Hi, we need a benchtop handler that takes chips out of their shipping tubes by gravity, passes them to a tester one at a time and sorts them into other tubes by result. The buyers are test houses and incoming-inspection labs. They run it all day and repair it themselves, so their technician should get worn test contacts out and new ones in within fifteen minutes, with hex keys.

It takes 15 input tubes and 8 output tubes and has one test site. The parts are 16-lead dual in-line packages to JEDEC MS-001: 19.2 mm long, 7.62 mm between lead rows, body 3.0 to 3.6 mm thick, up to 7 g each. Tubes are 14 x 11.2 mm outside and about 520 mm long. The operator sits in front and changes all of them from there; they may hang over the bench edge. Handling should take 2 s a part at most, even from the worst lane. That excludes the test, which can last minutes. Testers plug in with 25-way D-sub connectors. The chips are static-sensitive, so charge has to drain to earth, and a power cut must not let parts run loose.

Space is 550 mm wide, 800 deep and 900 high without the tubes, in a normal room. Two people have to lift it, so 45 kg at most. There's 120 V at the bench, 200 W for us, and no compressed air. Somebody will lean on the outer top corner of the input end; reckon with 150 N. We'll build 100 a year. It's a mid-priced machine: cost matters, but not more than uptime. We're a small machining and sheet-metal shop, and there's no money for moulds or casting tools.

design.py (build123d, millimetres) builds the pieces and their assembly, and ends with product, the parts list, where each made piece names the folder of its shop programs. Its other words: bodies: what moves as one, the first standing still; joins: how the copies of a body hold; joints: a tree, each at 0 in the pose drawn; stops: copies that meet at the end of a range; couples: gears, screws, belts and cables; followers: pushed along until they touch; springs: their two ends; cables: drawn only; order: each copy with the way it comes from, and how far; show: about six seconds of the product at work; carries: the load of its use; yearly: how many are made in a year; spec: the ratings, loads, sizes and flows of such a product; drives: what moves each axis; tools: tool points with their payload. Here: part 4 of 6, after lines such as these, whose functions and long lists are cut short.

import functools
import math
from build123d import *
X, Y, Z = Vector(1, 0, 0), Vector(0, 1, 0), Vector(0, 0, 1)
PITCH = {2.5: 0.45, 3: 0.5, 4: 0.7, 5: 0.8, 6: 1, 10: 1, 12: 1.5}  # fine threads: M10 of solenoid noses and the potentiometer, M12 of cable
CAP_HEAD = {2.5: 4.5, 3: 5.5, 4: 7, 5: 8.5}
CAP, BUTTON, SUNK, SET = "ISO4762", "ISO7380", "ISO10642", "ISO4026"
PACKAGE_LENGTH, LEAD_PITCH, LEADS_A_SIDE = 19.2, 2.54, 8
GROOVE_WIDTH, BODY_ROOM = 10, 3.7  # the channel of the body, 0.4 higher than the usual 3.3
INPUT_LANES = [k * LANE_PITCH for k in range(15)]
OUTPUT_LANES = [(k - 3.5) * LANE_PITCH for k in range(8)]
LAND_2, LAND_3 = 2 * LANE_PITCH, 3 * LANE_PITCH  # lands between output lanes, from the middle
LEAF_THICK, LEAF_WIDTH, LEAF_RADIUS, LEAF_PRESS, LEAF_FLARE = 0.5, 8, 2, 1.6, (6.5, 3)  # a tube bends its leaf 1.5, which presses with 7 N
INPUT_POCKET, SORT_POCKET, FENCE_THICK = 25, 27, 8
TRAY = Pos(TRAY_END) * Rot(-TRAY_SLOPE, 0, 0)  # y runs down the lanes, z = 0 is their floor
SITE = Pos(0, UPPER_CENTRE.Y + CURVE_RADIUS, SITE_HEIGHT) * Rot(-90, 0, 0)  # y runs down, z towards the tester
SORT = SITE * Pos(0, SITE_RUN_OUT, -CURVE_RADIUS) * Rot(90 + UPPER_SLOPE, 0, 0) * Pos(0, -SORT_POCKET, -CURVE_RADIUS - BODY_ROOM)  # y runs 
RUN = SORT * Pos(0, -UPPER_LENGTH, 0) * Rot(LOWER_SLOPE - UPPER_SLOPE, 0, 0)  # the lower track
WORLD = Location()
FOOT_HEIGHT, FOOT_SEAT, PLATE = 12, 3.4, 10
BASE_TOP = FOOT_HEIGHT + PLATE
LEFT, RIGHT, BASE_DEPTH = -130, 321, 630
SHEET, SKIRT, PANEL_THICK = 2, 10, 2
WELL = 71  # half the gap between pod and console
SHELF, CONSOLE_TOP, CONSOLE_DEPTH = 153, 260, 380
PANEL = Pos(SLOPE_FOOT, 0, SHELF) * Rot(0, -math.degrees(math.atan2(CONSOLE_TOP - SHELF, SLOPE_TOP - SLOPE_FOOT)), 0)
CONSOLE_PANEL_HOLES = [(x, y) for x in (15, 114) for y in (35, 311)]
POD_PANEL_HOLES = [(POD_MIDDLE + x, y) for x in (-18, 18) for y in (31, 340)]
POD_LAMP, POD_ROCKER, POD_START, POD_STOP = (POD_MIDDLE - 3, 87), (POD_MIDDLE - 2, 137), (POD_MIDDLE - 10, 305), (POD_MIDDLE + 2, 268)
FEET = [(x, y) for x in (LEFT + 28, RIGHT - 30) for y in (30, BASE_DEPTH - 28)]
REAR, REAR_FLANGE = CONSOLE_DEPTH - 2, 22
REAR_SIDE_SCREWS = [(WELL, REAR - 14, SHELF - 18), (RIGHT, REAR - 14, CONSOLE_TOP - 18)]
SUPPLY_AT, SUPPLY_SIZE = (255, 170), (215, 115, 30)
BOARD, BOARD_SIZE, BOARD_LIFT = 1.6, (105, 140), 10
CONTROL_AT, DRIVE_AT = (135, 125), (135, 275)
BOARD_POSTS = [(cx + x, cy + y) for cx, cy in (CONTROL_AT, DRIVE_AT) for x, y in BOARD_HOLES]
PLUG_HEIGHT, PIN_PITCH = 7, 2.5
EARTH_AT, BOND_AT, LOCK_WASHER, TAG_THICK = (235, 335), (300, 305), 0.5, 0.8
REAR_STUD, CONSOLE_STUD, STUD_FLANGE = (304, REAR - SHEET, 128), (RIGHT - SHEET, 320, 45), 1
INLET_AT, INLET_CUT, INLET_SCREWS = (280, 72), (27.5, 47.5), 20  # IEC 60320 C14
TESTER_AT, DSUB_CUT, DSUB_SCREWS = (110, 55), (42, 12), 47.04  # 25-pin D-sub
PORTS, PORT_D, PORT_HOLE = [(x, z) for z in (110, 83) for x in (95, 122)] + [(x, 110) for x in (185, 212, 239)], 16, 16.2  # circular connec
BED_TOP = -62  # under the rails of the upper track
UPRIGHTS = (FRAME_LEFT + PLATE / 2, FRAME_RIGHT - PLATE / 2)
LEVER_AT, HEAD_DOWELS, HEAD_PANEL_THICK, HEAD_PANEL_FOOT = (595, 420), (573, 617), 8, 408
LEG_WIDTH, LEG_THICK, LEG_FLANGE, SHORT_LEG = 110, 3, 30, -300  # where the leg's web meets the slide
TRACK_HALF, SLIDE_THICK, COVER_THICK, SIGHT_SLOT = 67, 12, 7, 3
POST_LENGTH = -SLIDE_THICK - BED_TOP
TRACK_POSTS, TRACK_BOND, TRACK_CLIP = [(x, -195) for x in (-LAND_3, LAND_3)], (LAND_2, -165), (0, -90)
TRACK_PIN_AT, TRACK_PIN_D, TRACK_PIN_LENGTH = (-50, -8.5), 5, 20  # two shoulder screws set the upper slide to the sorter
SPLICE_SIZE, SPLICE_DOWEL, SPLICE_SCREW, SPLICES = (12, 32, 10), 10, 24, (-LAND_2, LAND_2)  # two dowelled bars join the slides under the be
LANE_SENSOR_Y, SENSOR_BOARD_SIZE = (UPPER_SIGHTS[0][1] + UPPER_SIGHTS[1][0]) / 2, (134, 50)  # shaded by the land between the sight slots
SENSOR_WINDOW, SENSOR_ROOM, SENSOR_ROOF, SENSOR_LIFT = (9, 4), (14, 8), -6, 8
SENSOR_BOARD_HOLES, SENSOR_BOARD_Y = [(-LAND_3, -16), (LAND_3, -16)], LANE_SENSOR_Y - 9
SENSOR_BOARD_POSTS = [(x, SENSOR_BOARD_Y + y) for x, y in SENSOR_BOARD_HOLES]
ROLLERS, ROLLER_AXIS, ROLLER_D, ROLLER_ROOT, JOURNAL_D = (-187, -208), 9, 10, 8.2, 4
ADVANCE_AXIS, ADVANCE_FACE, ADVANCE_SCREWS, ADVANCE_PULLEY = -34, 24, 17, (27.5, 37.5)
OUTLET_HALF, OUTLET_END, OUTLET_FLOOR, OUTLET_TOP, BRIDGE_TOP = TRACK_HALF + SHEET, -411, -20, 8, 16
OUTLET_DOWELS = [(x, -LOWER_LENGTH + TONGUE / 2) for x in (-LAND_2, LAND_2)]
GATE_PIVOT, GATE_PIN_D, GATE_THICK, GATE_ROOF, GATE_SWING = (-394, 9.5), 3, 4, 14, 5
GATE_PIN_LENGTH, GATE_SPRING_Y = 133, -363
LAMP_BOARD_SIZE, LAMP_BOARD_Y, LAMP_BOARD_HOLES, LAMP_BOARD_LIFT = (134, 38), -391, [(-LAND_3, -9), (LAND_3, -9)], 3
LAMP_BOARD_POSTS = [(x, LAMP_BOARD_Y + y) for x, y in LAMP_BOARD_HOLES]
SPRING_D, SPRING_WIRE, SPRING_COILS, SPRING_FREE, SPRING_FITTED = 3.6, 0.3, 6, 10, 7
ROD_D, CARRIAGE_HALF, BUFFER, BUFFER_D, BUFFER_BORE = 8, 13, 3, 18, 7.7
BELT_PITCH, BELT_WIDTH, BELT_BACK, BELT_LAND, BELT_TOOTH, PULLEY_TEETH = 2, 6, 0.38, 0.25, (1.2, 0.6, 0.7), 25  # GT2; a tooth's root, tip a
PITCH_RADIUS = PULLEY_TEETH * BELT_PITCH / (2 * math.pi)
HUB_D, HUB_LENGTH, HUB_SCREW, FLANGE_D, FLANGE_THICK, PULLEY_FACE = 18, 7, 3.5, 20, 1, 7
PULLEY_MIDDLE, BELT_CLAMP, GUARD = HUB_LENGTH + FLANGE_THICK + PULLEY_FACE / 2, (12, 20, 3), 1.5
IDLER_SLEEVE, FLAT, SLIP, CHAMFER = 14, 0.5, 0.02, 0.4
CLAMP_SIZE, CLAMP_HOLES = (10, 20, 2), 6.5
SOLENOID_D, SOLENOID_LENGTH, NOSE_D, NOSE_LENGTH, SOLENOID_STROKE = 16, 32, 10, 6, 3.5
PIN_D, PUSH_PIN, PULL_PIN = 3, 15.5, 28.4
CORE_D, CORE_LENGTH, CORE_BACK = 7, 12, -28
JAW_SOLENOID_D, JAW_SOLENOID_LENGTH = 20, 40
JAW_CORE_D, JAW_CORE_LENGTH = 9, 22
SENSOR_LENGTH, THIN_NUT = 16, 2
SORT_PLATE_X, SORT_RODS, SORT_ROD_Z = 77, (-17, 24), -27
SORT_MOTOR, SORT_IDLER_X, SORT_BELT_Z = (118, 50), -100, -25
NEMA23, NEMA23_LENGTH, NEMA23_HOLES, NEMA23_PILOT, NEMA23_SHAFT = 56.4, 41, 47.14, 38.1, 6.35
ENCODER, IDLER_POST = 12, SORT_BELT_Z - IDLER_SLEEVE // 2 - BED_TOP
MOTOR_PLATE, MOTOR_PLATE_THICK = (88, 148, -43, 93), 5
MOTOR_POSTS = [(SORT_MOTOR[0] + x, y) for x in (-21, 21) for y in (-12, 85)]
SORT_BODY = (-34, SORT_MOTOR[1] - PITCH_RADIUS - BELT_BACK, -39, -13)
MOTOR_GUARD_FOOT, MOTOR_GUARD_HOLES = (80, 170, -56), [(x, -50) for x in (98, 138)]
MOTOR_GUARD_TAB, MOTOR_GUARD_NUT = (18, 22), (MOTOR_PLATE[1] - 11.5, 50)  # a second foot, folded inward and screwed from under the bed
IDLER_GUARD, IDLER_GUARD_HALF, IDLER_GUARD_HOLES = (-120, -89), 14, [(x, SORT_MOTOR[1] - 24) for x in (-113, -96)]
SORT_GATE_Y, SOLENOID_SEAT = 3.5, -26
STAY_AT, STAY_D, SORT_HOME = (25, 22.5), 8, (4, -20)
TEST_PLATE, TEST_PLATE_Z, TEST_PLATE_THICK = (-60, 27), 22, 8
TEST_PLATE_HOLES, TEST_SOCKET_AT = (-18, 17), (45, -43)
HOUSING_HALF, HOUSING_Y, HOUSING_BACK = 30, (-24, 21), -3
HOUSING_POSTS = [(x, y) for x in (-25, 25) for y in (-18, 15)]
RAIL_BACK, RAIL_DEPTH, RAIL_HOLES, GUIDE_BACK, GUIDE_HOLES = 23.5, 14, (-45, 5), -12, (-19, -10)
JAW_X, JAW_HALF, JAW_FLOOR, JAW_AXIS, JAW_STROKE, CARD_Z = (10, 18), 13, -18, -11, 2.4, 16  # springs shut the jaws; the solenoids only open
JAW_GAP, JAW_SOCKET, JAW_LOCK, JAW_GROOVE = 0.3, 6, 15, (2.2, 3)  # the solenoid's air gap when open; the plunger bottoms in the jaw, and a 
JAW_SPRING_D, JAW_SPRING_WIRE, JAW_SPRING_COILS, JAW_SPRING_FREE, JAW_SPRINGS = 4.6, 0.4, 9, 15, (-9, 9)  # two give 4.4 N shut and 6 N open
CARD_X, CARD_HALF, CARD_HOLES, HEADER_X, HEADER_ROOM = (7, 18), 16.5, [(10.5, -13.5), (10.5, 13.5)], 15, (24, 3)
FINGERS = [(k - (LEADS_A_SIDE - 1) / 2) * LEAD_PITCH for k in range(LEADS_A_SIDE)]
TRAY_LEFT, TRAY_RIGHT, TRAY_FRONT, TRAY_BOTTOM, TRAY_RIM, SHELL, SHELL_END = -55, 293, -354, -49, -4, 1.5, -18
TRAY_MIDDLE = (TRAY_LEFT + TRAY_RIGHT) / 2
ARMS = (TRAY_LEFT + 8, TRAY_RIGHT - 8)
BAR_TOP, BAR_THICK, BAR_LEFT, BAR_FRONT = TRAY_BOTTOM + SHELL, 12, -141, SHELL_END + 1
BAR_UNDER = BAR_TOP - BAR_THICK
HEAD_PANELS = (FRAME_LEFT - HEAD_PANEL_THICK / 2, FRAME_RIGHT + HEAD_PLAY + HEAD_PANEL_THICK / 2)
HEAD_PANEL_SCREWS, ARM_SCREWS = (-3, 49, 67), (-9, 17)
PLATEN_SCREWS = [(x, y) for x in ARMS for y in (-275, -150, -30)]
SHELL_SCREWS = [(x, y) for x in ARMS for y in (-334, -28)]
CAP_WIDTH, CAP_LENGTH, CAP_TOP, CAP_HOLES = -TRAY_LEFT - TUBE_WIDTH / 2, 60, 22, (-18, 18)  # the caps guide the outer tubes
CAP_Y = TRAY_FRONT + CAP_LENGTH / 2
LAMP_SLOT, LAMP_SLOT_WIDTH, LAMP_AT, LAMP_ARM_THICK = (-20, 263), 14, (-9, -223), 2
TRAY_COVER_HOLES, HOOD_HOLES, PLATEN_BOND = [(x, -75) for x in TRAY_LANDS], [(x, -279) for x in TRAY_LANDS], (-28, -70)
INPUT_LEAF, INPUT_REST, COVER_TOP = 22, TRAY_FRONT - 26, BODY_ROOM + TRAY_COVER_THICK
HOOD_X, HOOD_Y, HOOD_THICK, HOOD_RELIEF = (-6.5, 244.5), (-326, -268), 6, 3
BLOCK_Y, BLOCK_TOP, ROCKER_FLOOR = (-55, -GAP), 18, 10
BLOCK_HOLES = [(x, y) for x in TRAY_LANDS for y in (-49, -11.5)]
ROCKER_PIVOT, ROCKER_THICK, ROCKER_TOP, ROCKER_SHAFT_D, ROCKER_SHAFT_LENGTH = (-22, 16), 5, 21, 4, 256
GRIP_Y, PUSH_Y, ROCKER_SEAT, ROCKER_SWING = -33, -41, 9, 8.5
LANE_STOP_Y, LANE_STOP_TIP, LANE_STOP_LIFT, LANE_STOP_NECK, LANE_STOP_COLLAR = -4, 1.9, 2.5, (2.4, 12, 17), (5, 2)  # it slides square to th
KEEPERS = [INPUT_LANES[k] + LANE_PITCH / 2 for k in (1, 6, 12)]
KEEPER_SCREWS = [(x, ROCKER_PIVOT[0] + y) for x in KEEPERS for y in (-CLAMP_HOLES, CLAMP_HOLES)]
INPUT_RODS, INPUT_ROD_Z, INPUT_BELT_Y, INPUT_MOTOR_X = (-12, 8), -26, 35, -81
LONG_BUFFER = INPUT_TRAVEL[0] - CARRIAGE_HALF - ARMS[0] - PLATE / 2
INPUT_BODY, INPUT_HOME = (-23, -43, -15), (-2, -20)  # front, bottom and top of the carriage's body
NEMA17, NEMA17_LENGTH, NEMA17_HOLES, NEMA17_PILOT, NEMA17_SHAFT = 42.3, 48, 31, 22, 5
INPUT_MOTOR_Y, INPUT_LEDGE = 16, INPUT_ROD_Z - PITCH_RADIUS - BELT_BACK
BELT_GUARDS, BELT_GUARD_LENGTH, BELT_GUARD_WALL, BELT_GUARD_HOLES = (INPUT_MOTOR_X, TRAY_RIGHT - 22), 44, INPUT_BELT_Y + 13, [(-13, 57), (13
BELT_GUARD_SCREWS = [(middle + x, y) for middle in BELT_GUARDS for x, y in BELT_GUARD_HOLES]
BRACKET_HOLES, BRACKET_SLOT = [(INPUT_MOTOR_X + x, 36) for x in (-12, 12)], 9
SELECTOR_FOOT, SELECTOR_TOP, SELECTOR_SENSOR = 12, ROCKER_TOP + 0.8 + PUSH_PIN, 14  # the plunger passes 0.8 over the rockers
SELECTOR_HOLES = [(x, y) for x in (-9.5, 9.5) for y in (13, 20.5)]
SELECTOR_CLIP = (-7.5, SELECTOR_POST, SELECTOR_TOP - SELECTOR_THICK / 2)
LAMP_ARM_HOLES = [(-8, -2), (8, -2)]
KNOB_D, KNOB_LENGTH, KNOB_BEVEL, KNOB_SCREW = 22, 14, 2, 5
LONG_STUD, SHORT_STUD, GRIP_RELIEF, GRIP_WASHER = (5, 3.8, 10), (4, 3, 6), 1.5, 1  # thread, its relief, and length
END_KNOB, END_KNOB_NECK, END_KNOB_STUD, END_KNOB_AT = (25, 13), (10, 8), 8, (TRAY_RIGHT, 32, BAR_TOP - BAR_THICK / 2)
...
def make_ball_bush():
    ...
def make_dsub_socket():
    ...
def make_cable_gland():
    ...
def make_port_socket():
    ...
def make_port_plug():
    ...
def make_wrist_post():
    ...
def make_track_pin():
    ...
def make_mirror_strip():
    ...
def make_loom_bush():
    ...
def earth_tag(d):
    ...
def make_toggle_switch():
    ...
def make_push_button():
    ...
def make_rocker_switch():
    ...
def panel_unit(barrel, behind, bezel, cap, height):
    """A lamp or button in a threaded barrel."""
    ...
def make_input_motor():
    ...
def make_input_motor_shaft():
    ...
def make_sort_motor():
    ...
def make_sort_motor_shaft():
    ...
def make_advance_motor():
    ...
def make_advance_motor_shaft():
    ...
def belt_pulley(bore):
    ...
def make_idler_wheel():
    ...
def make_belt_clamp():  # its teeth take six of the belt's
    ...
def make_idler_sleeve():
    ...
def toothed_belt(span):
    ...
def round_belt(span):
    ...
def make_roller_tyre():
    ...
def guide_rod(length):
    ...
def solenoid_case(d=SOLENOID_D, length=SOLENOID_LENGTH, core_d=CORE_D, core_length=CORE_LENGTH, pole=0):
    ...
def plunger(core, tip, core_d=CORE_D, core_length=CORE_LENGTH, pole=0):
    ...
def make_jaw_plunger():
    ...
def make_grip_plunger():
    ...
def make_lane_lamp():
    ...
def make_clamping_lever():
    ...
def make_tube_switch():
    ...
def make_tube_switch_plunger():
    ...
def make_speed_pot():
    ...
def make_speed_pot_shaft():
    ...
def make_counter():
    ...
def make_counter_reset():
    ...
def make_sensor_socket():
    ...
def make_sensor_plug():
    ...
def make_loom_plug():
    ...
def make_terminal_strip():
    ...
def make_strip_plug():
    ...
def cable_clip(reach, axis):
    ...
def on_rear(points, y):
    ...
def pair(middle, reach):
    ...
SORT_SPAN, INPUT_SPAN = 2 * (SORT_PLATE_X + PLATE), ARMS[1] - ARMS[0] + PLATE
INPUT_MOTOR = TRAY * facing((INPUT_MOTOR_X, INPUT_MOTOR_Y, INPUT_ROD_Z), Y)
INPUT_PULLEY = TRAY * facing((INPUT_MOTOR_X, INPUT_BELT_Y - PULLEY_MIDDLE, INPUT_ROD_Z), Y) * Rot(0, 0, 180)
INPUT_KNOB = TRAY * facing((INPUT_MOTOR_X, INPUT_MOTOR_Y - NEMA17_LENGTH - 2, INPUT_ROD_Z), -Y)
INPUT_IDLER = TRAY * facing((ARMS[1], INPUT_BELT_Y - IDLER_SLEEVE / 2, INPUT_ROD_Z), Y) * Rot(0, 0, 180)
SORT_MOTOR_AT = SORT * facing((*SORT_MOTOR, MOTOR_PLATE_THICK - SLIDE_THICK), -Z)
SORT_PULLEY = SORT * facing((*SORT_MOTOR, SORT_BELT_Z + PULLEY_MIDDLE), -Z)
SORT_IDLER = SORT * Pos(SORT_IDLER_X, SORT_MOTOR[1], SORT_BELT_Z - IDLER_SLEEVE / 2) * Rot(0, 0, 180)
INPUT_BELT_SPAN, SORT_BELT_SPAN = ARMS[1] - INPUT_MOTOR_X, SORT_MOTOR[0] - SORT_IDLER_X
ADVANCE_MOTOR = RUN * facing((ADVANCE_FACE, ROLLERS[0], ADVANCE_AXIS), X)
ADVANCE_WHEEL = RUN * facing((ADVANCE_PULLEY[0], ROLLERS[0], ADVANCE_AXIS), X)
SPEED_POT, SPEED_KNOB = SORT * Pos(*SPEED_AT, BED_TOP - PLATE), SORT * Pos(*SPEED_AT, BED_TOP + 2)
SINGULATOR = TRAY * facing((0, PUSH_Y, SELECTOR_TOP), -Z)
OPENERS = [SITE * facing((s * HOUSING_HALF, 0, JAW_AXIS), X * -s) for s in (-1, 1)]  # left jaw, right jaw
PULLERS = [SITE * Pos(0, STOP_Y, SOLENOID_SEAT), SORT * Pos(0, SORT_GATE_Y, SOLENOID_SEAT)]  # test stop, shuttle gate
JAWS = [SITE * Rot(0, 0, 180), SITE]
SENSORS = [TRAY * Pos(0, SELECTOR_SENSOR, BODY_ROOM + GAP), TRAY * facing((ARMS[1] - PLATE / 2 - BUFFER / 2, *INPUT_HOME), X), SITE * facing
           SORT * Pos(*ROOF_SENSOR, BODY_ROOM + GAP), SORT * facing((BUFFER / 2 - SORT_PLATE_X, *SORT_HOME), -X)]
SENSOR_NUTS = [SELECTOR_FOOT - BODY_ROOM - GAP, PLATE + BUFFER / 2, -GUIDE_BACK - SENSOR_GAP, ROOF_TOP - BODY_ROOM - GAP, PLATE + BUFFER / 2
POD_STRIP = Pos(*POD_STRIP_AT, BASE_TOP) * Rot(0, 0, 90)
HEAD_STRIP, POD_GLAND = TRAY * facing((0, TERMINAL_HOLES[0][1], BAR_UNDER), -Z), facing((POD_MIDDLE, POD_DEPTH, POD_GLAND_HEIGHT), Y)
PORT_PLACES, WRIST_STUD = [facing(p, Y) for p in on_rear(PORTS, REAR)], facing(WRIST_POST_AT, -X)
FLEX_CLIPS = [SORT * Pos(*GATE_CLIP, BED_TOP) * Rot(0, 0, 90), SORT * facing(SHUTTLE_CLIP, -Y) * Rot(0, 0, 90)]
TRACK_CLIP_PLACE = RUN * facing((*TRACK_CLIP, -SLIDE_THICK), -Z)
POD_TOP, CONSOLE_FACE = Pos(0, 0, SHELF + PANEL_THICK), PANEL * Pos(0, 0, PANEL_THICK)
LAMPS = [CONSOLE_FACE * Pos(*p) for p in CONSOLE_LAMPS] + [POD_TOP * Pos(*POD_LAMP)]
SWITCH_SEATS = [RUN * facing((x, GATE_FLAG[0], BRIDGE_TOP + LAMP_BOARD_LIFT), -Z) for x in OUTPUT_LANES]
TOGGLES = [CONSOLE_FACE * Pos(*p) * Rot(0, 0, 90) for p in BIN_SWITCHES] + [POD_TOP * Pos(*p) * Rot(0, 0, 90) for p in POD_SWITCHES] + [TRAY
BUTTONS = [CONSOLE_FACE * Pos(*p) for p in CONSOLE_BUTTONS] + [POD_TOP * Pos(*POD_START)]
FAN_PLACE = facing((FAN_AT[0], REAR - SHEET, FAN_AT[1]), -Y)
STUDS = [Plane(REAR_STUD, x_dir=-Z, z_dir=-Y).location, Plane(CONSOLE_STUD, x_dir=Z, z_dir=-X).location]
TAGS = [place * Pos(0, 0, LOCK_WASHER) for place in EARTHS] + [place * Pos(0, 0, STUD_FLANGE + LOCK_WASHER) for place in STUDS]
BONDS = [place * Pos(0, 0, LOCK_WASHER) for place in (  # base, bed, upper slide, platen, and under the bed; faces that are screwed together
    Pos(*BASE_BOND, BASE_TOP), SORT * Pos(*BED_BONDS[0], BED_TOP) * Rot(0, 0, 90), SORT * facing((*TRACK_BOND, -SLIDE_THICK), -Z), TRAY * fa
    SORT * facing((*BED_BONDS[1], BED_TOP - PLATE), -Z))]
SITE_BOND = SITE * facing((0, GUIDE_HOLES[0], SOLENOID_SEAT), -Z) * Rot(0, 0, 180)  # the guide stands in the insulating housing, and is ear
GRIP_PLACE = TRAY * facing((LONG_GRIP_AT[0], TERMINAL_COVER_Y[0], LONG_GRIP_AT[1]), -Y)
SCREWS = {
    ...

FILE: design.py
    "Motor plate screw": (BUTTON, 4, 12, SORT, level(MOTOR_POSTS, MOTOR_PLATE_THICK - SLIDE_THICK), Z),
    "Sort motor screw": (CAP, 4, 10, SORT_MOTOR_AT, level(square(NEMA23_HOLES), -5), -Z),
    "Sort pulley screw": (SET, 3, 6, SORT_PULLEY, [(0, NEMA23_SHAFT / 2 - FLAT + 6, HUB_SCREW)], Y),
    "Motor guard screw": (BUTTON, 4, 8, SORT, level(MOTOR_GUARD_HOLES, BED_TOP + GUARD), Z),
    "Guard foot screw": (BUTTON, 4, 16, SORT, level([MOTOR_GUARD_NUT], BED_TOP - PLATE), -Z),
    "Idler guard screw": (BUTTON, 4, 8, SORT, level(IDLER_GUARD_HOLES, BED_TOP + GUARD), Z),
    "Sort idler screw": (CAP, 4, 20, SORT_IDLER, [(0, 0, IDLER_SLEEVE)], Z),
    "Test plate screw": (BUTTON, 4, 16, SITE, [(s * (SORT_PLATE_X + PLATE / 2), y, TEST_PLATE_Z + TEST_PLATE_THICK) for s in (-1, 1) for y in TEST_PLATE_HOLES], Z),
    "Housing screw": (BUTTON, 4, 16, SITE, level(HOUSING_POSTS, TEST_PLATE_Z + TEST_PLATE_THICK), Z),
    "Rail screw": (BUTTON, 3, 12, SITE, [(0, y, TEST_PLATE_Z + TEST_PLATE_THICK) for y in RAIL_HOLES], Z),
    "Guide screw": (BUTTON, 3, 20, SITE, [(0, GUIDE_HOLES[1], SOLENOID_SEAT)], -Z),
    "Guide bond screw": (BUTTON, 3, 20, SITE_BOND, [(0, 0, TAG_THICK)], Z),
    "Jaw lock screw": (SET, 3, 5, SITE, [(s * JAW_LOCK, 0, JAW_AXIS - JAW_GROOVE[0] / 2 - 5) for s in (-1, 1)], -Z),
    "Test socket screw": (BUTTON, 3, 6, SITE, level(pair(TEST_SOCKET_AT, DSUB_SCREWS / 2), TEST_PLATE_Z + TEST_PLATE_THICK + 1), Z),
    "Left card screw": (CAP, 2.5, 8, JAWS[0], level(CARD_HOLES, CARD_Z + BOARD), Z),
    "Right card screw": (CAP, 2.5, 8, JAWS[1], level(CARD_HOLES, CARD_Z + BOARD), Z),
    "Head panel screw": (SUNK, 5, 20, TRAY, [(x, y, BAR_TOP) for x in HEAD_PANELS for y in HEAD_PANEL_SCREWS], Z),
    "Arm screw": (SUNK, 5, 20, TRAY, [(x, y, BAR_UNDER) for x in ARMS for y in ARM_SCREWS], -Z),
    "Left input rod screw": (BUTTON, 5, 10, TRAY, [(ARMS[0] - PLATE / 2, y, INPUT_ROD_Z) for y in INPUT_RODS], -X),
    "Right input rod screw": (BUTTON, 5, 10, TRAY, [(ARMS[1] + PLATE / 2, y, INPUT_ROD_Z) for y in INPUT_RODS], X),
    "Input motor screw": (BUTTON, 3, 6, INPUT_MOTOR, level(square(NEMA17_HOLES), SHEET), Z),
    "Input pulley screw": (SET, 3, 6, INPUT_PULLEY, [(0, NEMA17_SHAFT / 2 - FLAT + 6, HUB_SCREW)], Y),
    "Belt guard screw": (BUTTON, 4, 8, TRAY, level(BELT_GUARD_SCREWS, BAR_TOP + GUARD), Z),
    "Input knob screw": (SET, 3, 8, INPUT_KNOB, [(0, NEMA17_SHAFT / 2 - FLAT + 8, KNOB_SCREW)], Y),
    "Speed knob screw": (SET, 3, 8, SPEED_KNOB, [(0, NEMA17_SHAFT / 2 - FLAT + 8, KNOB_SCREW)], Y),
    "Motor bracket screw": (BUTTON, 4, 16, TRAY, level(BRACKET_HOLES, BAR_UNDER), -Z),
    "Input idler screw": (CAP, 4, 20, INPUT_IDLER, [(0, 0, IDLER_SLEEVE)], Z),
    "Input clamp screw": (BUTTON, 3, 8, TRAY, [(0, INPUT_BELT_Y + s * CLAMP_HOLES, INPUT_LEDGE + BELT_CLAMP[2]) for s in (-1, 1)], Z),
    "Selector screw": (CAP, 3, 16, TRAY, level(SELECTOR_HOLES, SELECTOR_FOOT), Z),
    "Lamp arm screw": (BUTTON, 3, 8, TRAY, level(LAMP_ARM_HOLES, INPUT_BODY[1] - LAMP_ARM_THICK), -Z),
    "Fence screw": (BUTTON, 4, 16, TRAY, [(x, INPUT_POCKET + FENCE_THICK, 0) for x in ARMS], Y),
    "Platen screw": (BUTTON, 4, 16, TRAY, level(PLATEN_SCREWS, BODY_ROOM), Z),
    "Tray cover screw": (CAP, 3, 16, TRAY, level(TRAY_COVER_HOLES, COVER_TOP), Z),
    "Tube hood screw": (BUTTON, 3, 20, TRAY, level(HOOD_HOLES, COVER_TOP + LEAF_THICK + HOOD_THICK), Z),
    "Rocker block screw": (CAP, 3, 20, TRAY, level(BLOCK_HOLES, BLOCK_TOP), Z),
    "Keeper screw": (BUTTON, 3, 8, TRAY, level(KEEPER_SCREWS, BLOCK_TOP + CLAMP_SIZE[2]), Z),
    "Shell screw": (BUTTON, 4, 8, TRAY, level(SHELL_SCREWS, TRAY_BOTTOM), -Z),
    "Tray cap screw": (CAP, 4, 30, TRAY, [(x, CAP_Y + y, CAP_TOP - 4.5) for x in ARMS for y in CAP_HOLES], Z),
    "Terminal strip screw": (BUTTON, 3, 8, TRAY, level(TERMINAL_HOLES, BAR_UNDER - 2), -Z),
    "Terminal cover screw": (BUTTON, 4, 8, TRAY, level(TERMINAL_COVER_HOLES, BAR_UNDER - SHEET), -Z),
    "Loom tube screw": (BUTTON, 4, 12, TRAY, [(x, LOOM_Y, BAR_UNDER - LOOM_WALL - 0.8) for x in LOOM_HOLES], -Z),
    "Head clip screw": (BUTTON, 4, 8, TRAY, level(CLIP_SCREWS, BAR_UNDER - 2), -Z),
    "Bed clip screw": (BUTTON, 4, 8, SORT, level(BED_CLIPS, BED_TOP + 2), Z),
    **{f"{name} clip screw": (BUTTON, 4, length, place, [(0, 0, 2)], Z) for name, length, place in zip(("Gate", "Shuttle"), (8, 6), FLEX_CLIPS)},
    "Selector clip screw": (BUTTON, 4, 8, TRAY * facing(SELECTOR_CLIP, Y), [(0, 0, 2)], Z),
    "Bed unit screw": (BUTTON, 3, 8, SORT, level(COUNTER_SCREWS + CONNECTOR_SCREWS + PLUG_SCREWS, BED_TOP + 2), Z),
}


def screws(name):
    standard, d, length, frame, heads, out = SCREWS[name]
    return [frame * facing(p, out) * screw(standard, d, length) for p in heads]


if __name__ == "__main__":
    foot, gland, gland_nut, dsub, pod_side, upright = make_rubber_foot(), make_cable_gland(), nut(17, 12, 5), make_dsub_socket(), make_pod_side(), make_upright()
    toggle, button, lamp, lamp_nut, clip = make_toggle_switch(), make_push_button(), panel_unit(8, 18, 10, 6, 4), nut(10, 8, 2), cable_clip(CLIP_REACH, CLIP_AXIS)
    toggle_nut, button_nut, plain_nut, thin_nut = nut(8, 6, 2), nut(10, 7, 2), nut(7, 4, 3.2), nut(7, 4, THIN_NUT)
    terminals, loom_bush, dowel, cheek = make_terminal_strip(), make_loom_bush(), pin(8, 16), make_outlet_cheek()
    small_clinch, large_clinch, flange_nut, stud, tag = clinch_nut(3), clinch_nut(4), nut(5.5, 3, 2.4), make_weld_stud(), earth_tag(4)
    lock_washer, grip_washer = ring(8, 4.3, 0, LOCK_WASHER), ring(15, 5.3, 0, GRIP_WASHER)
    board_post, long_post, housing_post = standoff(3, BOARD_LIFT), standoff(4, POST_LENGTH), standoff(4, TEST_PLATE_Z - HOUSING_BACK)
    roller, tyre, roller_plate, tang, gate, spring = make_roller(), make_roller_tyre(), make_roller_plate(), make_tube_tang(), make_outlet_gate(), make_return_spring()
    sort_plate, bush, buffer, clamp, knob = make_sort_plate(), make_ball_bush(), ring(BUFFER_D, BUFFER_BORE, 0, BUFFER), make_clamp_plate(), make_knob()
    idler, sleeve, case, sensor = make_idler_wheel(), make_idler_sleeve(), solenoid_case(), pin(4, SENSOR_LENGTH)
    jaw_case = solenoid_case(JAW_SOLENOID_D, JAW_SOLENOID_LENGTH, JAW_CORE_D, JAW_CORE_LENGTH, pole=-1)
    puller, sort_rod, input_rod, belt_clamp = plunger(CORE_BACK + SOLENOID_STROKE, PULL_PIN), guide_rod(SORT_SPAN), guide_rod(INPUT_SPAN), make_belt_clamp()
    jaw, card, finger, jaw_spring, jaw_plunger = make_contact_slider(), make_contact_card(), make_contact_finger(), make_jaw_spring(), make_jaw_plunger()
    port, port_plug, port_nut, strip_plug, flex_clip = make_port_socket(), make_port_plug(), nut(19, PORT_D, 3), make_strip_plug(), cable_clip(FLEX_REACH, FLEX_D / 2 + 1)
    splice, small_dowel, track_pin, sensor_post, lane_stop, belt_guard = make_splice_bar(), pin(3, 16), make_track_pin(), standoff(3, SENSOR_LIFT), make_lane_stop(), make_belt_guard()
    head_panel, lever, arm, rocker, grip, cap = make_head_panel(), make_clamping_lever(), make_tray_arm(), make_rocker(), make_grip_plunger(), make_tray_cap()
    assembly = Compound(children=[
        WORLD * make_base_plate(),  # Base plate-1
        *[Pos(*p, FOOT_HEIGHT) * foot for p in FEET],  # Rubber foot
        WORLD * make_console_wrap(),  # Console wrap-1
        WORLD * make_console_front(),  # Console front-1
        PANEL * make_console_panel(),  # Console panel-1
        WORLD * make_pod_wrap(),  # Pod wrap-1
        *[Pos(x, 0, 0) * pod_side for x in (LEFT, -WELL - SHEET)],  # Pod side
        Pos(0, 0, SHELF) * make_pod_panel(),  # Pod panel-1
        POD_GLAND * gland,  # Cable gland-1
        POD_GLAND * facing((0, 0, -SHEET), -Z) * gland_nut,  # Gland nut-1
        WRIST_STUD * stud,  # Wrist stud-1
        WRIST_STUD * Pos(0, 0, STUD_FLANGE) * make_wrist_post(),  # Wrist strap post-1
        *[place * Pos(0, 0, -PANEL_THICK) * toggle for place in TOGGLES[:8]],  # Bin switch
        *[place * Pos(0, 0, -PANEL_THICK) * toggle for place in TOGGLES[8:11]],  # Mode switch
        *[place * Pos(0, 0, -SHELL) * toggle for place in TOGGLES[11:]],  # Lane switch
        *[place * toggle_nut for place in TOGGLES],  # Switch nut
        *[place * Pos(0, 0, -PANEL_THICK) * button for place in BUTTONS[:2]],  # Console button
        BUTTONS[2] * Pos(0, 0, -PANEL_THICK) * button,  # Start button-1
        *[place * button_nut for place in BUTTONS],  # Button nut
        POD_TOP * Pos(*POD_ROCKER) * Rot(0, 0, 90) * make_rocker_switch(),  # Run switch-1
        POD_TOP * Pos(*POD_STOP) * panel_unit(16, 30, 18, 14, 7),  # Stop button-1
        POD_TOP * Pos(*POD_STOP, -PANEL_THICK - 3) * nut(19, 16, 3),  # Stop button nut-1
        *[place * lamp for place in LAMPS[:3]],  # Status lamp
        LAMPS[3] * lamp,  # Ready lamp-1
        *[place * Pos(0, 0, -PANEL_THICK - 2) * lamp_nut for place in LAMPS],  # Lamp nut
        WORLD * make_rear_panel(),  # Rear panel-1
        facing((INLET_AT[0], REAR, INLET_AT[1]), Y) * Rot(0, 0, 180) * make_mains_inlet(),  # Mains inlet-1
        FAN_PLACE * make_fan_frame(),  # Fan frame-1
        FAN_PLACE * make_fan_rotor(),  # Fan rotor-1
        FAN_PLACE * make_fan_leads(),  # Fan leads-1
        *[FAN_PLACE * Pos(*p, FAN_FL) * plain_nut for p in square(FAN_P)],  # Fan nut
        facing((TESTER_AT[0], REAR, TESTER_AT[1]), Y) * dsub,  # D-sub socket-1
        SITE * Pos(*TEST_SOCKET_AT, TEST_PLATE_Z + TEST_PLATE_THICK) * dsub,  # D-sub socket-2
        *[place * port for place in PORT_PLACES],  # Port socket
        *[place * facing((0, 0, -SHEET), -Z) * port_nut for place in PORT_PLACES],  # Port nut
        *[place * port_plug for place in PORT_PLACES],  # Port plug
        TRAY * Pos(*LOOP_HOLE, BAR_TOP) * gland,  # Loop gland-1
        Pos(*SUPPLY_AT, BASE_TOP) * Rot(0, 0, 90) * make_power_supply(),  # Power supply-1
        *[place * stud for place in STUDS],  # Earth stud
        *[place * Pos(0, 0, -LOCK_WASHER) * lock_washer for place in TAGS],  # Earth lock washer
        *[place * tag for place in TAGS],  # Earth tag
        *[place * Pos(0, 0, TAG_THICK) * plain_nut for place in TAGS[2:]],  # Earth nut
        *[place * Pos(0, 0, -LOCK_WASHER) * lock_washer for place in BONDS],  # Bond lock washer
        *[place * tag for place in BONDS],  # Bond tag
        BONDS[4] * Pos(0, 0, TAG_THICK) * plain_nut,  # Bond nut-1
        SITE_BOND * earth_tag(3),  # Guide tag-1
        *[facing(p, -Y) * flange_nut for p in on_rear(pair(INLET_AT, INLET_SCREWS) + pair(TESTER_AT, DSUB_SCREWS / 2), REAR - SHEET)],  # Socket nut
        *[PANEL * facing(p, -Z) * small_clinch for p in level(CONSOLE_PANEL_HOLES, -SHEET)],  # Console clinch nut
        *[facing(p, -Z) * small_clinch for p in level(POD_PANEL_HOLES, SHELF - SHEET)],  # Pod clinch nut
        *[facing(p, X * s) * Pos(0, 0, 2 * SHEET) * small_clinch for p, s in zip(REAR_SIDE_SCREWS, (1, -1))],  # Rear clinch nut
        *[Pos(*p, BASE_TOP + LEG_THICK) * large_clinch for p in LEG_FEET],  # Leg clinch nut
        *[TRAY * Pos(*p, BAR_TOP + SHEET) * large_clinch for p in BRACKET_HOLES],  # Bracket clinch nut
        SORT * Pos(*MOTOR_GUARD_NUT, BED_TOP + GUARD) * large_clinch,  # Guard clinch nut-1
        *[Pos(*p, BASE_TOP) * board_post for p in BOARD_POSTS],  # Board post
        Pos(*CONTROL_AT, BASE_TOP + BOARD_LIFT) * make_control_board(),  # Control board-1
        Pos(*DRIVE_AT, BASE_TOP + BOARD_LIFT) * make_drive_board(),  # Drive board-1
        *[Pos(x, 0, 0) * upright for x in UPRIGHTS],  # Upright
        SORT * make_bed(),  # Bed-1
        WORLD * make_short_leg(),  # Short leg-1
        facing(leg_way(SHORT_LEG), -Y) * loom_bush,  # Leg bush-1
        SORT * make_upper_slide(),  # Upper slide-1
        SORT * make_upper_cover(),  # Upper cover-1
        SORT * Pos(0, LANE_SENSOR_Y, BODY_ROOM) * make_mirror_strip(),  # Mirror strip-1
        *[SORT * facing((s * SORT_SPAN / 2, *TRACK_PIN_AT), X * s) * track_pin for s in (-1, 1)],  # Track pin
        *[RUN * Pos(x, 0, 0) * splice for x in SPLICES],  # Splice bar
        *[frame * Pos(*p, -SLIDE_THICK - SPLICE_SIZE[2]) * small_dowel for frame, places in ((RUN, LOWER_SPLICE_DOWELS), (SORT, UPPER_SPLICE_DOWELS)) for p in places],  # Splice dowel
        TRACK_CLIP_PLACE * clip,  # Track clip-1
        *[SORT * facing(p, -Z) * long_post for p in level(TRACK_POSTS, -SLIDE_THICK)],  # Track post
        *[SORT * facing(p, -Z) * sensor_post for p in level(SENSOR_BOARD_POSTS, -SLIDE_THICK)],  # Sensor board post
        SORT * Pos(0, SENSOR_BOARD_Y, -SLIDE_THICK - SENSOR_LIFT - BOARD) * make_sensor_board(),  # Sensor board-1
        RUN * make_lower_slide(),  # Lower slide-1
        RUN * make_middle_cover(),  # Middle cover-1
        RUN * make_lower_cover(),  # Lower cover-1
        *[RUN * facing((0, y, ROLLER_AXIS), X) * roller for y in ROLLERS],  # Roller
        *[RUN * facing((x, y, ROLLER_AXIS), X) * tyre for y in ROLLERS for x in OUTPUT_LANES],  # Roller tyre
        RUN * Pos(-TRACK_HALF, sum(ROLLERS), 0) * Rot(0, 0, 180) * roller_plate,  # Roller plate-1
        RUN * Pos(TRACK_HALF, 0, 0) * roller_plate,  # Roller plate-2
        RUN * make_advance_bracket(),  # Advance bracket-1
        ADVANCE_MOTOR * make_advance_motor(),  # Advance motor-1
        ADVANCE_MOTOR * make_advance_motor_shaft(),  # Advance motor shaft-1
        ADVANCE_WHEEL * make_advance_pulley(),  # Advance pulley-1
        RUN * facing((LAND_2, ROLLERS[0], ADVANCE_AXIS), X) * Rot(0, 0, 90) * round_belt(ROLLER_AXIS - ADVANCE_AXIS),  # Advance belt-1
        RUN * facing((-LAND_2, ROLLERS[1], ROLLER_AXIS), X) * round_belt(ROLLERS[0] - ROLLERS[1]),  # Link belt-1
        RUN * make_outlet_block(),  # Outlet block-1
        *[RUN * Pos(*p, OUTLET_FLOOR) * small_dowel for p in OUTLET_DOWELS],  # Outlet dowel
        *[RUN * Pos(x, 0, 0) * tang for x in OUTPUT_LANES],  # Tube tang
        *[RUN * Pos(x, 0, 0) * gate for x in OUTPUT_LANES],  # Outlet gate
        RUN * facing((-GATE_PIN_LENGTH / 2, *GATE_PIVOT), X) * pin(GATE_PIN_D, GATE_PIN_LENGTH),  # Gate pin-1
        RUN * make_gate_bridge(),  # Gate bridge-1
        *[RUN * Pos(x, 0, 0) * cheek for x in (-OUTLET_HALF, TRACK_HALF)],  # Outlet cheek
        *[RUN * Pos(x, GATE_SPRING_Y, BRIDGE_TOP - SPRING_FITTED) * spring for x in OUTPUT_LANES],  # Gate spring
        RUN * make_spring_bar(),  # Spring bar-1
        RUN * make_outlet_clip(),  # Outlet clip-1
        RUN * make_clip_bar(),  # Clip bar-1
        *[RUN * Pos(*p, BRIDGE_TOP) * ring(6, 3.2, 0, LAMP_BOARD_LIFT) for p in LAMP_BOARD_POSTS],  # Lamp board spacer

        RUN * Pos(0, LAMP_BOARD_Y, BRIDGE_TOP + LAMP_BOARD_LIFT) * make_lamp_board(),  # Lamp board-1
        *[place * make_tube_switch() for place in SWITCH_SEATS],  # Tube switch
        *[place * make_tube_switch_plunger() for place in SWITCH_SEATS],  # Tube switch plunger
        *[SORT * Pos(s * (SORT_PLATE_X + PLATE / 2), 0, 0) * sort_plate for s in (-1, 1)],  # Sort plate
        *[SORT * facing((-SORT_SPAN / 2, y, SORT_ROD_Z), X) * sort_rod for y in SORT_RODS],  # Sort rod
        SORT * make_sort_carriage(),  # Sort carriage-1
        *[SORT * facing((-BUSH_LENGTH / 2, y, SORT_ROD_Z), X) * bush for y in SORT_RODS],  # Ball bush
        *[TRAY * facing((-BUSH_LENGTH / 2, y, INPUT_ROD_Z), X) * bush for y in INPUT_RODS],  # Ball bush
        *[SORT * facing((s * SORT_PLATE_X, SORT_RODS[1], SORT_ROD_Z), X * -s) * buffer for s in (-1, 1)],  # Buffer
        TRAY * facing((ARMS[1] - PLATE / 2, INPUT_RODS[1], INPUT_ROD_Z), -X) * buffer,  # Buffer-3
        TRAY * facing((ARMS[0] + PLATE / 2, INPUT_RODS[1], INPUT_ROD_Z), X) * ring(BUFFER_D, BUFFER_BORE, 0, LONG_BUFFER),  # Long buffer-1
        SORT * facing((0, SORT_BODY[1], SORT_BELT_Z), Y) * belt_clamp,  # Belt clamp-1
        TRAY * Pos(0, INPUT_BELT_Y, INPUT_LEDGE) * belt_clamp,  # Belt clamp-2
        *[TRAY * Pos(x, ROCKER_PIVOT[0], BLOCK_TOP) * clamp for x in KEEPERS],  # Clamp plate
        SORT * make_roof_bar(),  # Roof bar-1
        SORT * make_roof_strip(),  # Roof strip-1
        SORT * facing((0, *STAY_AT), X) * make_stay(),  # Stay-1
        *[SORT * Pos(*p, BED_TOP) * long_post for p in MOTOR_POSTS],  # Motor post
        SORT * make_motor_plate(),  # Motor plate-1
        SORT_MOTOR_AT * make_sort_motor(),  # Sort motor-1
        SORT_MOTOR_AT * make_sort_motor_shaft(),  # Sort motor shaft-1
        SORT_PULLEY * belt_pulley(NEMA23_SHAFT),  # Sort pulley-1
        SORT * make_motor_guard(),  # Motor guard-1
        SORT * make_idler_guard(),  # Idler guard-1
        SORT * Pos(SORT_IDLER_X, SORT_MOTOR[1], BED_TOP) * standoff(4, IDLER_POST),  # Idler post-1
        *[place * idler for place in (SORT_IDLER, INPUT_IDLER)],  # Idler wheel
        *[place * sleeve for place in (SORT_IDLER, INPUT_IDLER)],  # Idler sleeve
        SORT * Pos(*SORT_MOTOR, SORT_BELT_Z) * Rot(0, 0, 180) * toothed_belt(SORT_BELT_SPAN),  # Sort belt-1
        SINGULATOR * solenoid_case(pole=1),  # Push solenoid-1
        SINGULATOR * plunger(CORE_BACK, PUSH_PIN, pole=1),  # Singulator plunger-1
        *[place * jaw_case for place in OPENERS],  # Jaw solenoid
        *[place * jaw_plunger for place in OPENERS],  # Jaw plunger
        *[place * case for place in PULLERS],  # Pull solenoid
        *[place * puller for place in PULLERS],  # Pull plunger
        *[place * sensor for place in SENSORS],  # Photo sensor
        *[place * Pos(0, 0, z) * thin_nut for place, z in zip(SENSORS, SENSOR_NUTS)],  # Sensor nut
        SITE * make_test_plate(),  # Test plate-1
        SITE * make_chute_rail(),  # Chute rail-1
        SITE * make_chute_guide(),  # Chute guide-1
        SITE * make_contactor_housing(),  # Contactor housing-1
        *[SITE * Pos(*p, HOUSING_BACK) * housing_post for p in HOUSING_POSTS],  # Housing post
        *[place * jaw for place in JAWS],  # Contact slider
        *[place * facing((JAW_X[1] - JAW_SOCKET, y, JAW_AXIS), X) * jaw_spring for place in JAWS for y in JAW_SPRINGS],  # Jaw spring
        *[place * Pos(0, 0, CARD_Z) * card for place in JAWS],  # Contact card
        *[place * Pos(0, y, 0) * finger for place in JAWS for y in FINGERS],  # Contact finger
        *[Pos(x, 0, 0) * head_panel for x in HEAD_PANELS],  # Head panel
        *[facing((x - s * PLATE / 2, y, LEVER_AT[1]), X * s) * dowel for x, s in zip(UPRIGHTS, (-1, 1)) for y in HEAD_DOWELS],  # Head dowel
        *[facing((x + s * HEAD_PANEL_THICK / 2, *LEVER_AT), X * s) * Rot(0, 0, -90 * s) * lever for x, s in zip(HEAD_PANELS, (-1, 1))],  # Clamping lever
        TRAY * make_crossbar(),  # Crossbar-1
        *[TRAY * Pos(x, 0, 0) * arm for x in ARMS],  # Tray arm
        *[TRAY * facing((ARMS[0] - PLATE / 2, y, INPUT_ROD_Z), X) * input_rod for y in INPUT_RODS],  # Input rod
        TRAY * make_input_carriage(),  # Input carriage-1
        TRAY * make_selector_arm(),  # Selector arm-1
        TRAY * make_lamp_arm(),  # Lamp arm-1
        TRAY * facing((*LAMP_AT, INPUT_BODY[1] + 1), -Z) * make_lane_lamp(),  # Lane lamp-1
        TRAY * make_motor_bracket(),  # Motor bracket-1
        INPUT_MOTOR * make_input_motor(),  # Input motor-1
        INPUT_MOTOR * make_input_motor_shaft(),  # Input motor shaft-1
        INPUT_PULLEY * belt_pulley(NEMA17_SHAFT),  # Input pulley-1
        *[TRAY * Pos(x, 0, 0) * belt_guard for x in BELT_GUARDS],  # Belt guard
        *[place * knob for place in (INPUT_KNOB, SPEED_KNOB)],  # Knob
        TRAY * facing((INPUT_MOTOR_X, INPUT_BELT_Y, INPUT_ROD_Z), -Y) * toothed_belt(INPUT_BELT_SPAN),  # Input belt-1
        TRAY * make_fence(),  # Fence-1
        TRAY * make_platen(),  # Platen-1
        TRAY * make_tray_cover(),  # Tray cover-1
        TRAY * make_input_clip(),  # Input clip-1
        TRAY * make_tube_hood(),  # Tube hood-1
        TRAY * make_rocker_block(),  # Rocker block-1
        TRAY * facing((TRAY_MIDDLE - ROCKER_SHAFT_LENGTH / 2, *ROCKER_PIVOT), X) * pin(ROCKER_SHAFT_D, ROCKER_SHAFT_LENGTH),  # Rocker shaft-1
        *[TRAY * Pos(x, 0, 0) * rocker for x in INPUT_LANES],  # Rocker
        *[TRAY * Pos(x, LANE_STOP_Y, 0) * lane_stop for x in INPUT_LANES],  # Lane stop
        *[TRAY * Pos(x, GRIP_Y, BODY_ROOM) * grip for x in INPUT_LANES],  # Grip plunger
        *[TRAY * Pos(x, PUSH_Y, ROCKER_SEAT) * spring for x in INPUT_LANES],  # Rocker spring
        TRAY * make_tray_shell(),  # Tray shell-1
        TRAY * Pos(TRAY_LEFT, CAP_Y, 0) * cap,  # Tray cap-1
        TRAY * Pos(TRAY_RIGHT, CAP_Y, 0) * Rot(0, 0, 180) * cap,  # Tray cap-2
        HEAD_STRIP * terminals,  # Terminal strip-1
        *[HEAD_STRIP * Pos(x, 0, 0) * strip_plug for x in STRIP_PLUGS],  # Strip plug
        POD_STRIP * terminals,  # Terminal strip-2
        TRAY * make_terminal_cover(),  # Terminal cover-1
        GRIP_PLACE * Pos(0, 0, GRIP_WASHER) * make_long_grip(),  # Long grip-1
        *[GRIP_PLACE * Pos(0, 0, z) * grip_washer for z in (0, -SHEET - GRIP_WASHER)],  # Grip washer
        GRIP_PLACE * facing((0, 0, -SHEET - GRIP_WASHER), -Z) * nut(8, 5, 4.7),  # Grip nut-1
        TRAY * facing((SHORT_GRIP_AT[0], BAR_FRONT, SHORT_GRIP_AT[1]), -Y) * make_short_grip(),  # Short grip-1
        TRAY * Pos(0, LOOM_Y, BAR_UNDER - LOOM_D / 2) * make_loom_tube(),  # Loom tube-1
        *[TRAY * facing((x, LOOM_Y, BAR_UNDER - LOOM_D / 2), X * s) * loom_bush for x, s in zip(LOOM_X, (-1, 1))],  # Loom bush
        TRAY * facing(END_KNOB_AT, X) * make_end_knob(),  # End knob-1
        *[TRAY * facing(p, -Z) * clip for p in level(CLIP_SCREWS, BAR_UNDER)],  # Head clip
        *[SORT * Pos(*p, BED_TOP) * clip for p in BED_CLIPS],  # Bed clip
        *[place * flex_clip for place in FLEX_CLIPS],  # Loop clip
        TRAY * facing(SELECTOR_CLIP, Y) * clip,  # Selector clip-1
        SORT * Pos(*COUNTER_AT, BED_TOP) * make_counter(),  # Counter-1
        SORT * Pos(*COUNTER_AT, BED_TOP) * make_counter_reset(),  # Counter reset bar-1
        SPEED_POT * make_speed_pot(),  # Speed potentiometer-1
        SPEED_POT * make_speed_pot_shaft(),  # Speed potentiometer shaft-1
        SORT * Pos(*CONNECTOR_AT, BED_TOP) * make_sensor_socket(),  # Sensor socket-1
        SORT * Pos(*CONNECTOR_AT, BED_TOP) * make_sensor_plug(),  # Sensor plug-1
        SORT * Pos(*PLUG_AT, BED_TOP) * make_loom_plug(),  # Loom plug-1
        *screws("Foot screw"),  # Foot screw
        *screws("Supply screw"),  # Supply screw
        *screws("Board screw"),  # Board screw
        *screws("Earth screw"),  # Earth screw
        *screws("Base bond screw"),  # Base bond screw
        *screws("Bed bond screw"),  # Bed bond screw
        *screws("Slide bond screw"),  # Slide bond screw
        *screws("Platen bond screw"),  # Platen bond screw
        *screws("Long bond screw"),  # Long bond screw
        *screws("Pod strip screw"),  # Pod strip screw
        *screws("Rear panel screw"),  # Rear panel screw
        *screws("Fan screw"),  # Fan screw
        *screws("Inlet screw"),  # Inlet screw
        *screws("Tester socket screw"),  # Tester socket screw
        *screws("Pod foot screw"),  # Pod foot screw
        *screws("Front skirt screw"),  # Front skirt screw
        *screws("Side skirt screw"),  # Side skirt screw
        *screws("Left console screw"),  # Left console screw
        *screws("Right console screw"),  # Right console screw
        *screws("Pod panel screw"),  # Pod panel screw
        *screws("Console panel screw"),  # Console panel screw
        *screws("Upright screw"),  # Upright screw
        *screws("Bed screw"),  # Bed screw
        *screws("Leg foot screw"),  # Leg foot screw
        *screws("Leg top screw"),  # Leg top screw
        *screws("Track post screw"),  # Track post screw
        *screws("Upper splice screw"),  # Upper splice screw
        *screws("Lower splice screw"),  # Lower splice screw
        *screws("Track clip screw"),  # Track clip screw
        *screws("Upper cover screw"),  # Upper cover screw
        *screws("Lower cover screw"),  # Lower cover screw
        *screws("Sensor board screw"),  # Sensor board screw
        *screws("Left roller plate screw"),  # Left roller plate screw
        *screws("Right roller plate screw"),  # Right roller plate screw
        *screws("Advance bracket screw"),  # Advance bracket screw
        *screws("Advance motor screw"),  # Advance motor screw
        *screws("Advance pulley screw"),  # Advance pulley screw
        *screws("Outlet screw"),  # Outlet screw
        *screws("Tang screw"),  # Tang screw
        *screws("Left cheek screw"),  # Left cheek screw
        *screws("Right cheek screw"),  # Right cheek screw
        *screws("Spring bar screw"),  # Spring bar screw
        *screws("Outlet clip screw"),  # Outlet clip screw
        *screws("Lamp board screw"),  # Lamp board screw
        *screws("Sort plate screw"),  # Sort plate screw
        *screws("Left sort rod screw"),  # Left sort rod screw
        *screws("Right sort rod screw"),  # Right sort rod screw
        *screws("Left stay screw"),  # Left stay screw
        *screws("Right stay screw"),  # Right stay screw
        *screws("Left roof screw"),  # Left roof screw
        *screws("Right roof screw"),  # Right roof screw
        *screws("Roof strip screw"),  # Roof strip screw
        *screws("Sort clamp screw"),  # Sort clamp screw
        *screws("Motor plate screw"),  # Motor plate screw
        *screws("Sort motor screw"),  # Sort motor screw
        *screws("Sort pulley screw"),  # Sort pulley screw
        *screws("Motor guard screw"),  # Motor guard screw
        *screws("Guard foot screw"),  # Guard foot screw
        *screws("Idler guard screw"),  # Idler guard screw
        *screws("Sort idler screw"),  # Sort idler screw
        *screws("Test plate screw"),  # Test plate screw
        *screws("Housing screw"),  # Housing screw
        *screws("Rail screw"),  # Rail screw
        *screws("Guide screw"),  # Guide screw
        *screws("Guide bond screw"),  # Guide bond screw
        *screws("Jaw lock screw"),  # Jaw lock screw
        *screws("Test socket screw"),  # Test socket screw
        *screws("Left card screw"),  # Left card screw
        *screws("Right card screw"),  # Right card screw
        *screws("Head panel screw"),  # Head panel screw
        *screws("Arm screw"),  # Arm screw
        *screws("Left input rod screw"),  # Left input rod screw
        *screws("Right input rod screw"),  # Right input rod screw
        *screws("Input motor screw"),  # Input motor screw
        *screws("Input pulley screw"),  # Input pulley screw
        *screws("Belt guard screw"),  # Belt guard screw
        *screws("Input knob screw"),  # Input knob screw
        *screws("Speed knob screw"),  # Speed knob screw
        *screws("Motor bracket screw"),  # Motor bracket screw
        *screws("Input idler screw"),  # Input idler screw
        *screws("Input clamp screw"),  # Input clamp screw
        *screws("Selector screw"),  # Selector screw
        *screws("Lamp arm screw"),  # Lamp arm screw
        *screws("Fence screw"),  # Fence screw
        *screws("Platen screw"),  # Platen screw
        *screws("Tray cover screw"),  # Tray cover screw
        *screws("Tube hood screw"),  # Tube hood screw
        *screws("Rocker block screw"),  # Rocker block screw
        *screws("Keeper screw"),  # Keeper screw
        *screws("Shell screw"),  # Shell screw
        *screws("Tray cap screw"),  # Tray cap screw
        *screws("Terminal strip screw"),  # Terminal strip screw
        *screws("Terminal cover screw"),  # Terminal cover screw
        *screws("Loom tube screw"),  # Loom tube screw
        *screws("Head clip screw"),  # Head clip screw
        *screws("Bed clip screw"),  # Bed clip screw
        *screws("Gate clip screw"),  # Gate clip screw
        *screws("Shuttle clip screw"),  # Shuttle clip screw
        *screws("Selector clip screw"),  # Selector clip screw
        *screws("Bed unit screw"),  # Bed unit screw
    ])


# ==== The product
def copies(name, count, first=1):
    return [f"{name}-{k}" for k in range(first, first + count)]


def made(name, material, finish):
    return {"folder": name.lower().replace(" ", "_"), "material": material, "finish": finish}


def thread(male, d, start, end, pitch=None):
    return {"male": male, "d": d, "pitch": pitch or PITCH[d], "from": list(start), "to": list(end)}


def bought(name, material, finish, grams, *threads, **more):
    return {"bought": name, "material": material, "finish": finish, "grams": grams, **({"threads": list(threads)} if threads else {}), **more}


def post(d, length, grams):
    name = f"male-female hexagon standoff M{d} x {length:g} + {2 * d}, {CAP_HEAD[d]:g} across flats, steel"
    return bought(name, "steel", "blackened steel", grams, thread(True, d, (0, 0, 0), (0, 0, -2 * d)), thread(False, d, (0, 0, length), (0, 0, length - 2.5 * d + (d == 3))))


def shaft(length):
    name = f"hardened ground shaft 8 h6 x {length:g}, both ends tapped M5"
    return bought(name, "hardened shaft steel", "ground steel", round(0.39 * length), thread(False, 5, (0, 0, 0), (0, 0, 12)), thread(False, 5, (0, 0, length), (0, 0, length - 12)))


def put(names, frame, out, travel):
    return {"put": [names] if isinstance(names, str) else list(names), "from": way(frame, out), "travel": travel}


def first(name):
    return {"put": [name]}


def screw_names(name):
    return copies(name, len(SCREWS[name][4]))


def fasten(*names):
    """One step for each set of screws, straight along their axes."""
    return [put(screw_names(name), SCREWS[name][3], SCREWS[name][5], SCREWS[name][2] + 2) for name in names]


def sensor_steps(k):
    return [put(f"Photo sensor-{k}", SENSORS[k - 1], Z, 18), put(f"Sensor nut-{k}", SENSORS[k - 1], Z, 10)]


def stud_steps(k):
    return [put(name, STUDS[k - 1], Z, 10) for name in (f"Earth stud-{k}", f"Earth lock washer-{k + 2}", f"Earth tag-{k + 2}", f"Earth nut-{k}")]


def bond_steps(k, *fasteners):
    return [put(f"Bond lock washer-{k}", BONDS[k - 1], Z, 10), put(f"Bond tag-{k}", BONDS[k - 1], Z, 10), *fasten(*fasteners)]


def jaw_steps(k, hand):
    """The card clamps the fingers in their slots."""
    frame = JAWS[k - 1]
    return [group(f"{hand} jaw", first(f"Contact slider-{k}"), put(copies("Contact finger", LEADS_A_SIDE, (k - 1) * LEADS_A_SIDE + 1), SITE, Z, 15), put(f"Contact card-{k}", SITE, Z, 8), *fasten(f"{hand} card screw"),
                  put(copies("Jaw spring", 2, 2 * k - 1), frame, X, 10)),
            put(f"@{hand} jaw", SITE, Z, 40), put([f"Jaw solenoid-{k}", f"Jaw plunger-{k}"], frame, X, 20)]


def group(name, *steps):
    return {"group": name, "steps": list(steps)}


def slide(name, on, frame, point, axis, travel):
    return {"name": name, "type": "slide", "on": on, "moves": name, "at": at(frame, *point), "axis": way(frame, axis), "range": list(travel)}


def hinge(name, frame, point, axis, **more):
    return {"name": name, "type": "hinge", "on": "frame", "moves": name, "at": at(frame, *point), "axis": way(frame, axis), **more}


def stop(joint, value, *between):
    return {"joint": joint, "at": value, "between": list(between)}


def via(frame, x, y, z, heading=None, body="frame"):
    """A point of a cable's way, and the body that it is fast to there."""
    return [body, at(frame, x, y, z), None if heading is None else way(frame, heading)]


def cable(d, finish, *points):
    """Where no heading is given, the cable runs on smoothly between its neighbours."""
    spots = [Vector(p[1]) for p in points]
    runs = [(b - a).normalized() for a, b in zip(spots, spots[1:])]
    smooth = [list((a + b).normalized()) for a, b in zip(runs[:1] + runs, runs + runs[-1:])]
    return {"d": d, "finish": finish, "through": [[body, point, heading or mean] for (body, point, heading), mean in zip(points, smooth)]}


def strands(d, finishes, *points, row=None):
    """Single wires that leave neighbouring pins and run side by side along one way."""
    path, asides = cable(d, None, *points)["through"], []
    start = Vector(path[0][2])
    aside = start.cross(row or (Y if abs(start.Y) < 0.5 else X)).cross(start).normalized()
    for before, after in zip(path[:1] + path, path):
        a, b = Vector(before[2]), Vector(after[2])
        if a.cross(b).length > 0.001:
            aside = aside.rotate(Axis((0, 0, 0), a.cross(b)), a.get_angle(b))
        asides.append(aside * (d if asides else PIN_PITCH))
    return [{"d": d, "finish": finish, "through": [[body, list(Vector(point) + aside * (k - (len(finishes) - 1) / 2)), heading] for (body, point, heading), aside in zip(path, asides)]} for k, finish in enumerate(finishes)]


ALUMINIUM, BENT_ALUMINIUM, STEEL, STAINLESS, SPRING_STEEL = "aluminium 6061-T6", "aluminium 5052-H32", "steel DC01", "stainless steel 304", "stainless spring steel 301"
BLACK, BLUE, GREY, BLACK_PAINT = "#17171a anodised aluminium", "#5fa8cf paint", "#cfd3d0 paint", "black paint"
BLACK_NICKEL = "#1c1b1b nickel"  # on all that a package slides on, so that its charge drains to earth
MADE = {
    (ALUMINIUM, BLACK): ["Base plate", "Upright", "Bed", "Sort plate", "Motor plate", "Roof bar", "Test plate", "Head panel", "Crossbar", "Tray arm", "Outlet block", "Gate bridge", "Tube hood", "Loom tube", "Short grip"],
    (ALUMINIUM, BLACK_NICKEL): ["Platen", "Tray cover", "Rocker block", "Fence", "Input carriage", "Selector arm", "Chute rail", "Chute guide", "Sort carriage", "Roof strip", "Upper slide", "Lower slide", "Splice bar",
                                "Upper cover", "Middle cover", "Lower cover"],
    (ALUMINIUM, BLUE): ["Tray cap"],
    (ALUMINIUM, "aluminium"): ["Knob", "Advance pulley", "Stay"],
    (BENT_ALUMINIUM, BLACK): ["Console panel", "Pod panel", "Lamp arm", "Outlet cheek", "Clip bar"],
    (BENT_ALUMINIUM, GREY): ["Tray shell"],
    (STEEL, BLUE): ["Console wrap", "Console front", "Pod wrap", "Pod side", "Rear panel"],
    (STEEL, BLACK_PAINT): ["Short leg", "Advance bracket", "Motor bracket", "Terminal cover", "Motor guard", "Idler guard", "Belt guard"],
    (STAINLESS, "polished stainless steel"): ["Tube tang", "Spring bar", "Outlet gate", "Rocker", "Clamp plate"],
    ("free-cutting steel 11SMnPb30", "blackened steel"): ["Roller", "Long grip"],
    ("free-cutting steel 11SMnPb30", "nickel"): ["End knob", "Lane stop"],
    (SPRING_STEEL, "stainless steel"): ["Jaw spring", "Input clip", "Outlet clip"],
    ("phosphor bronze", "nickel"): ["Roller plate"],
    ("phosphor bronze", "gold"): ["Contact finger"],
    ("phenolic laminate", "#6b3a1e plastic"): ["Contactor housing"],
    ("acetal (POM)", "black plastic"): ["Contact slider"],
    ("FR4", "green"): ["Control board", "Drive board", "Sensor board", "Contact card"],
    ("FR4", "black"): ["Lamp board"],
}
INPUT_STEPPER = "NEMA stepper motor 17, 42 x 48, double shaft 5, 0.55 N m, 2 A"
SORT_STEPPER = "NEMA stepper motor 23, 56 x 41, D shaft 6.35, 0.55 N m, 2 A, with optical encoder"
GEAR_MOTOR = "gear motor 25 mm, 24 V, 0.3 A, 320 rpm, 0.1 N m, with encoder"
PUSH_SOLENOID = "tubular push solenoid 16 x 32, 24 V, 10 W, 9 N, stroke 3.5, 60 degree conical pole, with return spring"
PULL_SOLENOID = "tubular pull solenoid 16 x 32, 24 V, 10 W, 9 N, stroke 3.5, with return spring"
JAW_SOLENOID = "tubular pull solenoid 20 x 40, 24 V, 14 W, 9 N, stroke 3.5, 60 degree conical pole, grooved plunger"
PORT, STRIP = "circular connector M16, 8 to 19 ways, 3 A, panel socket with nut and screwed cable plug", "pluggable terminal strip, 2 x 14 ways, 6 A, with keyed plugs"
IDLER, FAN, POT = f"GT2 idler pulley, {PULLEY_TEETH} teeth, for a 6 mm belt, with two ball bearings on a sleeve, bore 4", "axial fan 80 x 80 x 25, 24 V, 64 m3/h", "rotary potentiometer 22 mm, 10k linear, D shaft 5, M10 bush"
COUNTER, CONNECTOR, GLAND = "impulse counter 24 V, 2 W, six figures, with reset bar", "20-way connector with hood and foot", "cable gland M12 x 1.5 with locknut, cable 3.5 to 7 mm, nylon"
STOP_BUTTON, LAMP = "latching stop button 16 mm, red, 1 NC, 3 A", "panel indicator lamp 8 mm, LED, 5 V DC"
NOSE = thread(True, NOSE_D, (0, 0, 0), (0, 0, NOSE_LENGTH))
BARREL = thread(True, 8, (0, 0, 0), (0, 0, -16), 0.75)
TOGGLE, PUSH_BUTTON = "miniature toggle switch with nut, bush M6 x 0.75, SPDT, 3 A", "miniature push button with nut, bush M7 x 0.75, 1 NO, 1 A"
ROCKERS, GATES = [f"rocker {k + 1}" for k in range(len(INPUT_LANES))], [f"outlet gate {k + 1}" for k in range(len(OUTPUT_LANES))]
DETECTOR, TUBE_SWITCHES = "detector switch for board mounting, plunger 0.3 N, 1 NO, closes after 0.4 of 1.8 mm travel", [f"tube switch {k + 1}" for k in range(len(OUTPUT_LANES))]
LANE_STOPS, CONTACTS = [f"lane stop {k + 1}" for k in range(len(INPUT_LANES))], ("left contacts", "right contacts")
BRIGHT_SCREWS = ("Shell screw", "Outlet clip screw", "Upper cover screw", "Lower cover screw", "Bed bond screw", "Long bond screw")
TURN = math.degrees(1 / PITCH_RADIUS)  # degrees of a motor for a millimetre of its shuttle

pieces = {
    **{name: made(name, *look) for look, names in MADE.items() for name in names},
    **{name: made("Return spring", SPRING_STEEL, "stainless steel") for name in ("Gate spring", "Rocker spring")},
    **{name: {"bought": f"{standard} M{d}x{length}", **({"finish": "stainless steel"} if name in BRIGHT_SCREWS else {})} for name, (standard, d, length, *_) in SCREWS.items()},
    **{name: bought(TOGGLE, "brass", "chrome", 4, thread(True, 6, (0, 0, 0), (0, 0, 8), 0.75)) for name in ("Bin switch", "Mode switch", "Lane switch")},
    **{name: bought(PUSH_BUTTON, "brass", finish, 3, thread(True, 7, (0, 0, 0), (0, 0, 5.5), 0.75)) for name, finish in (("Console button", "chrome"), ("Start button", "white plastic"))},
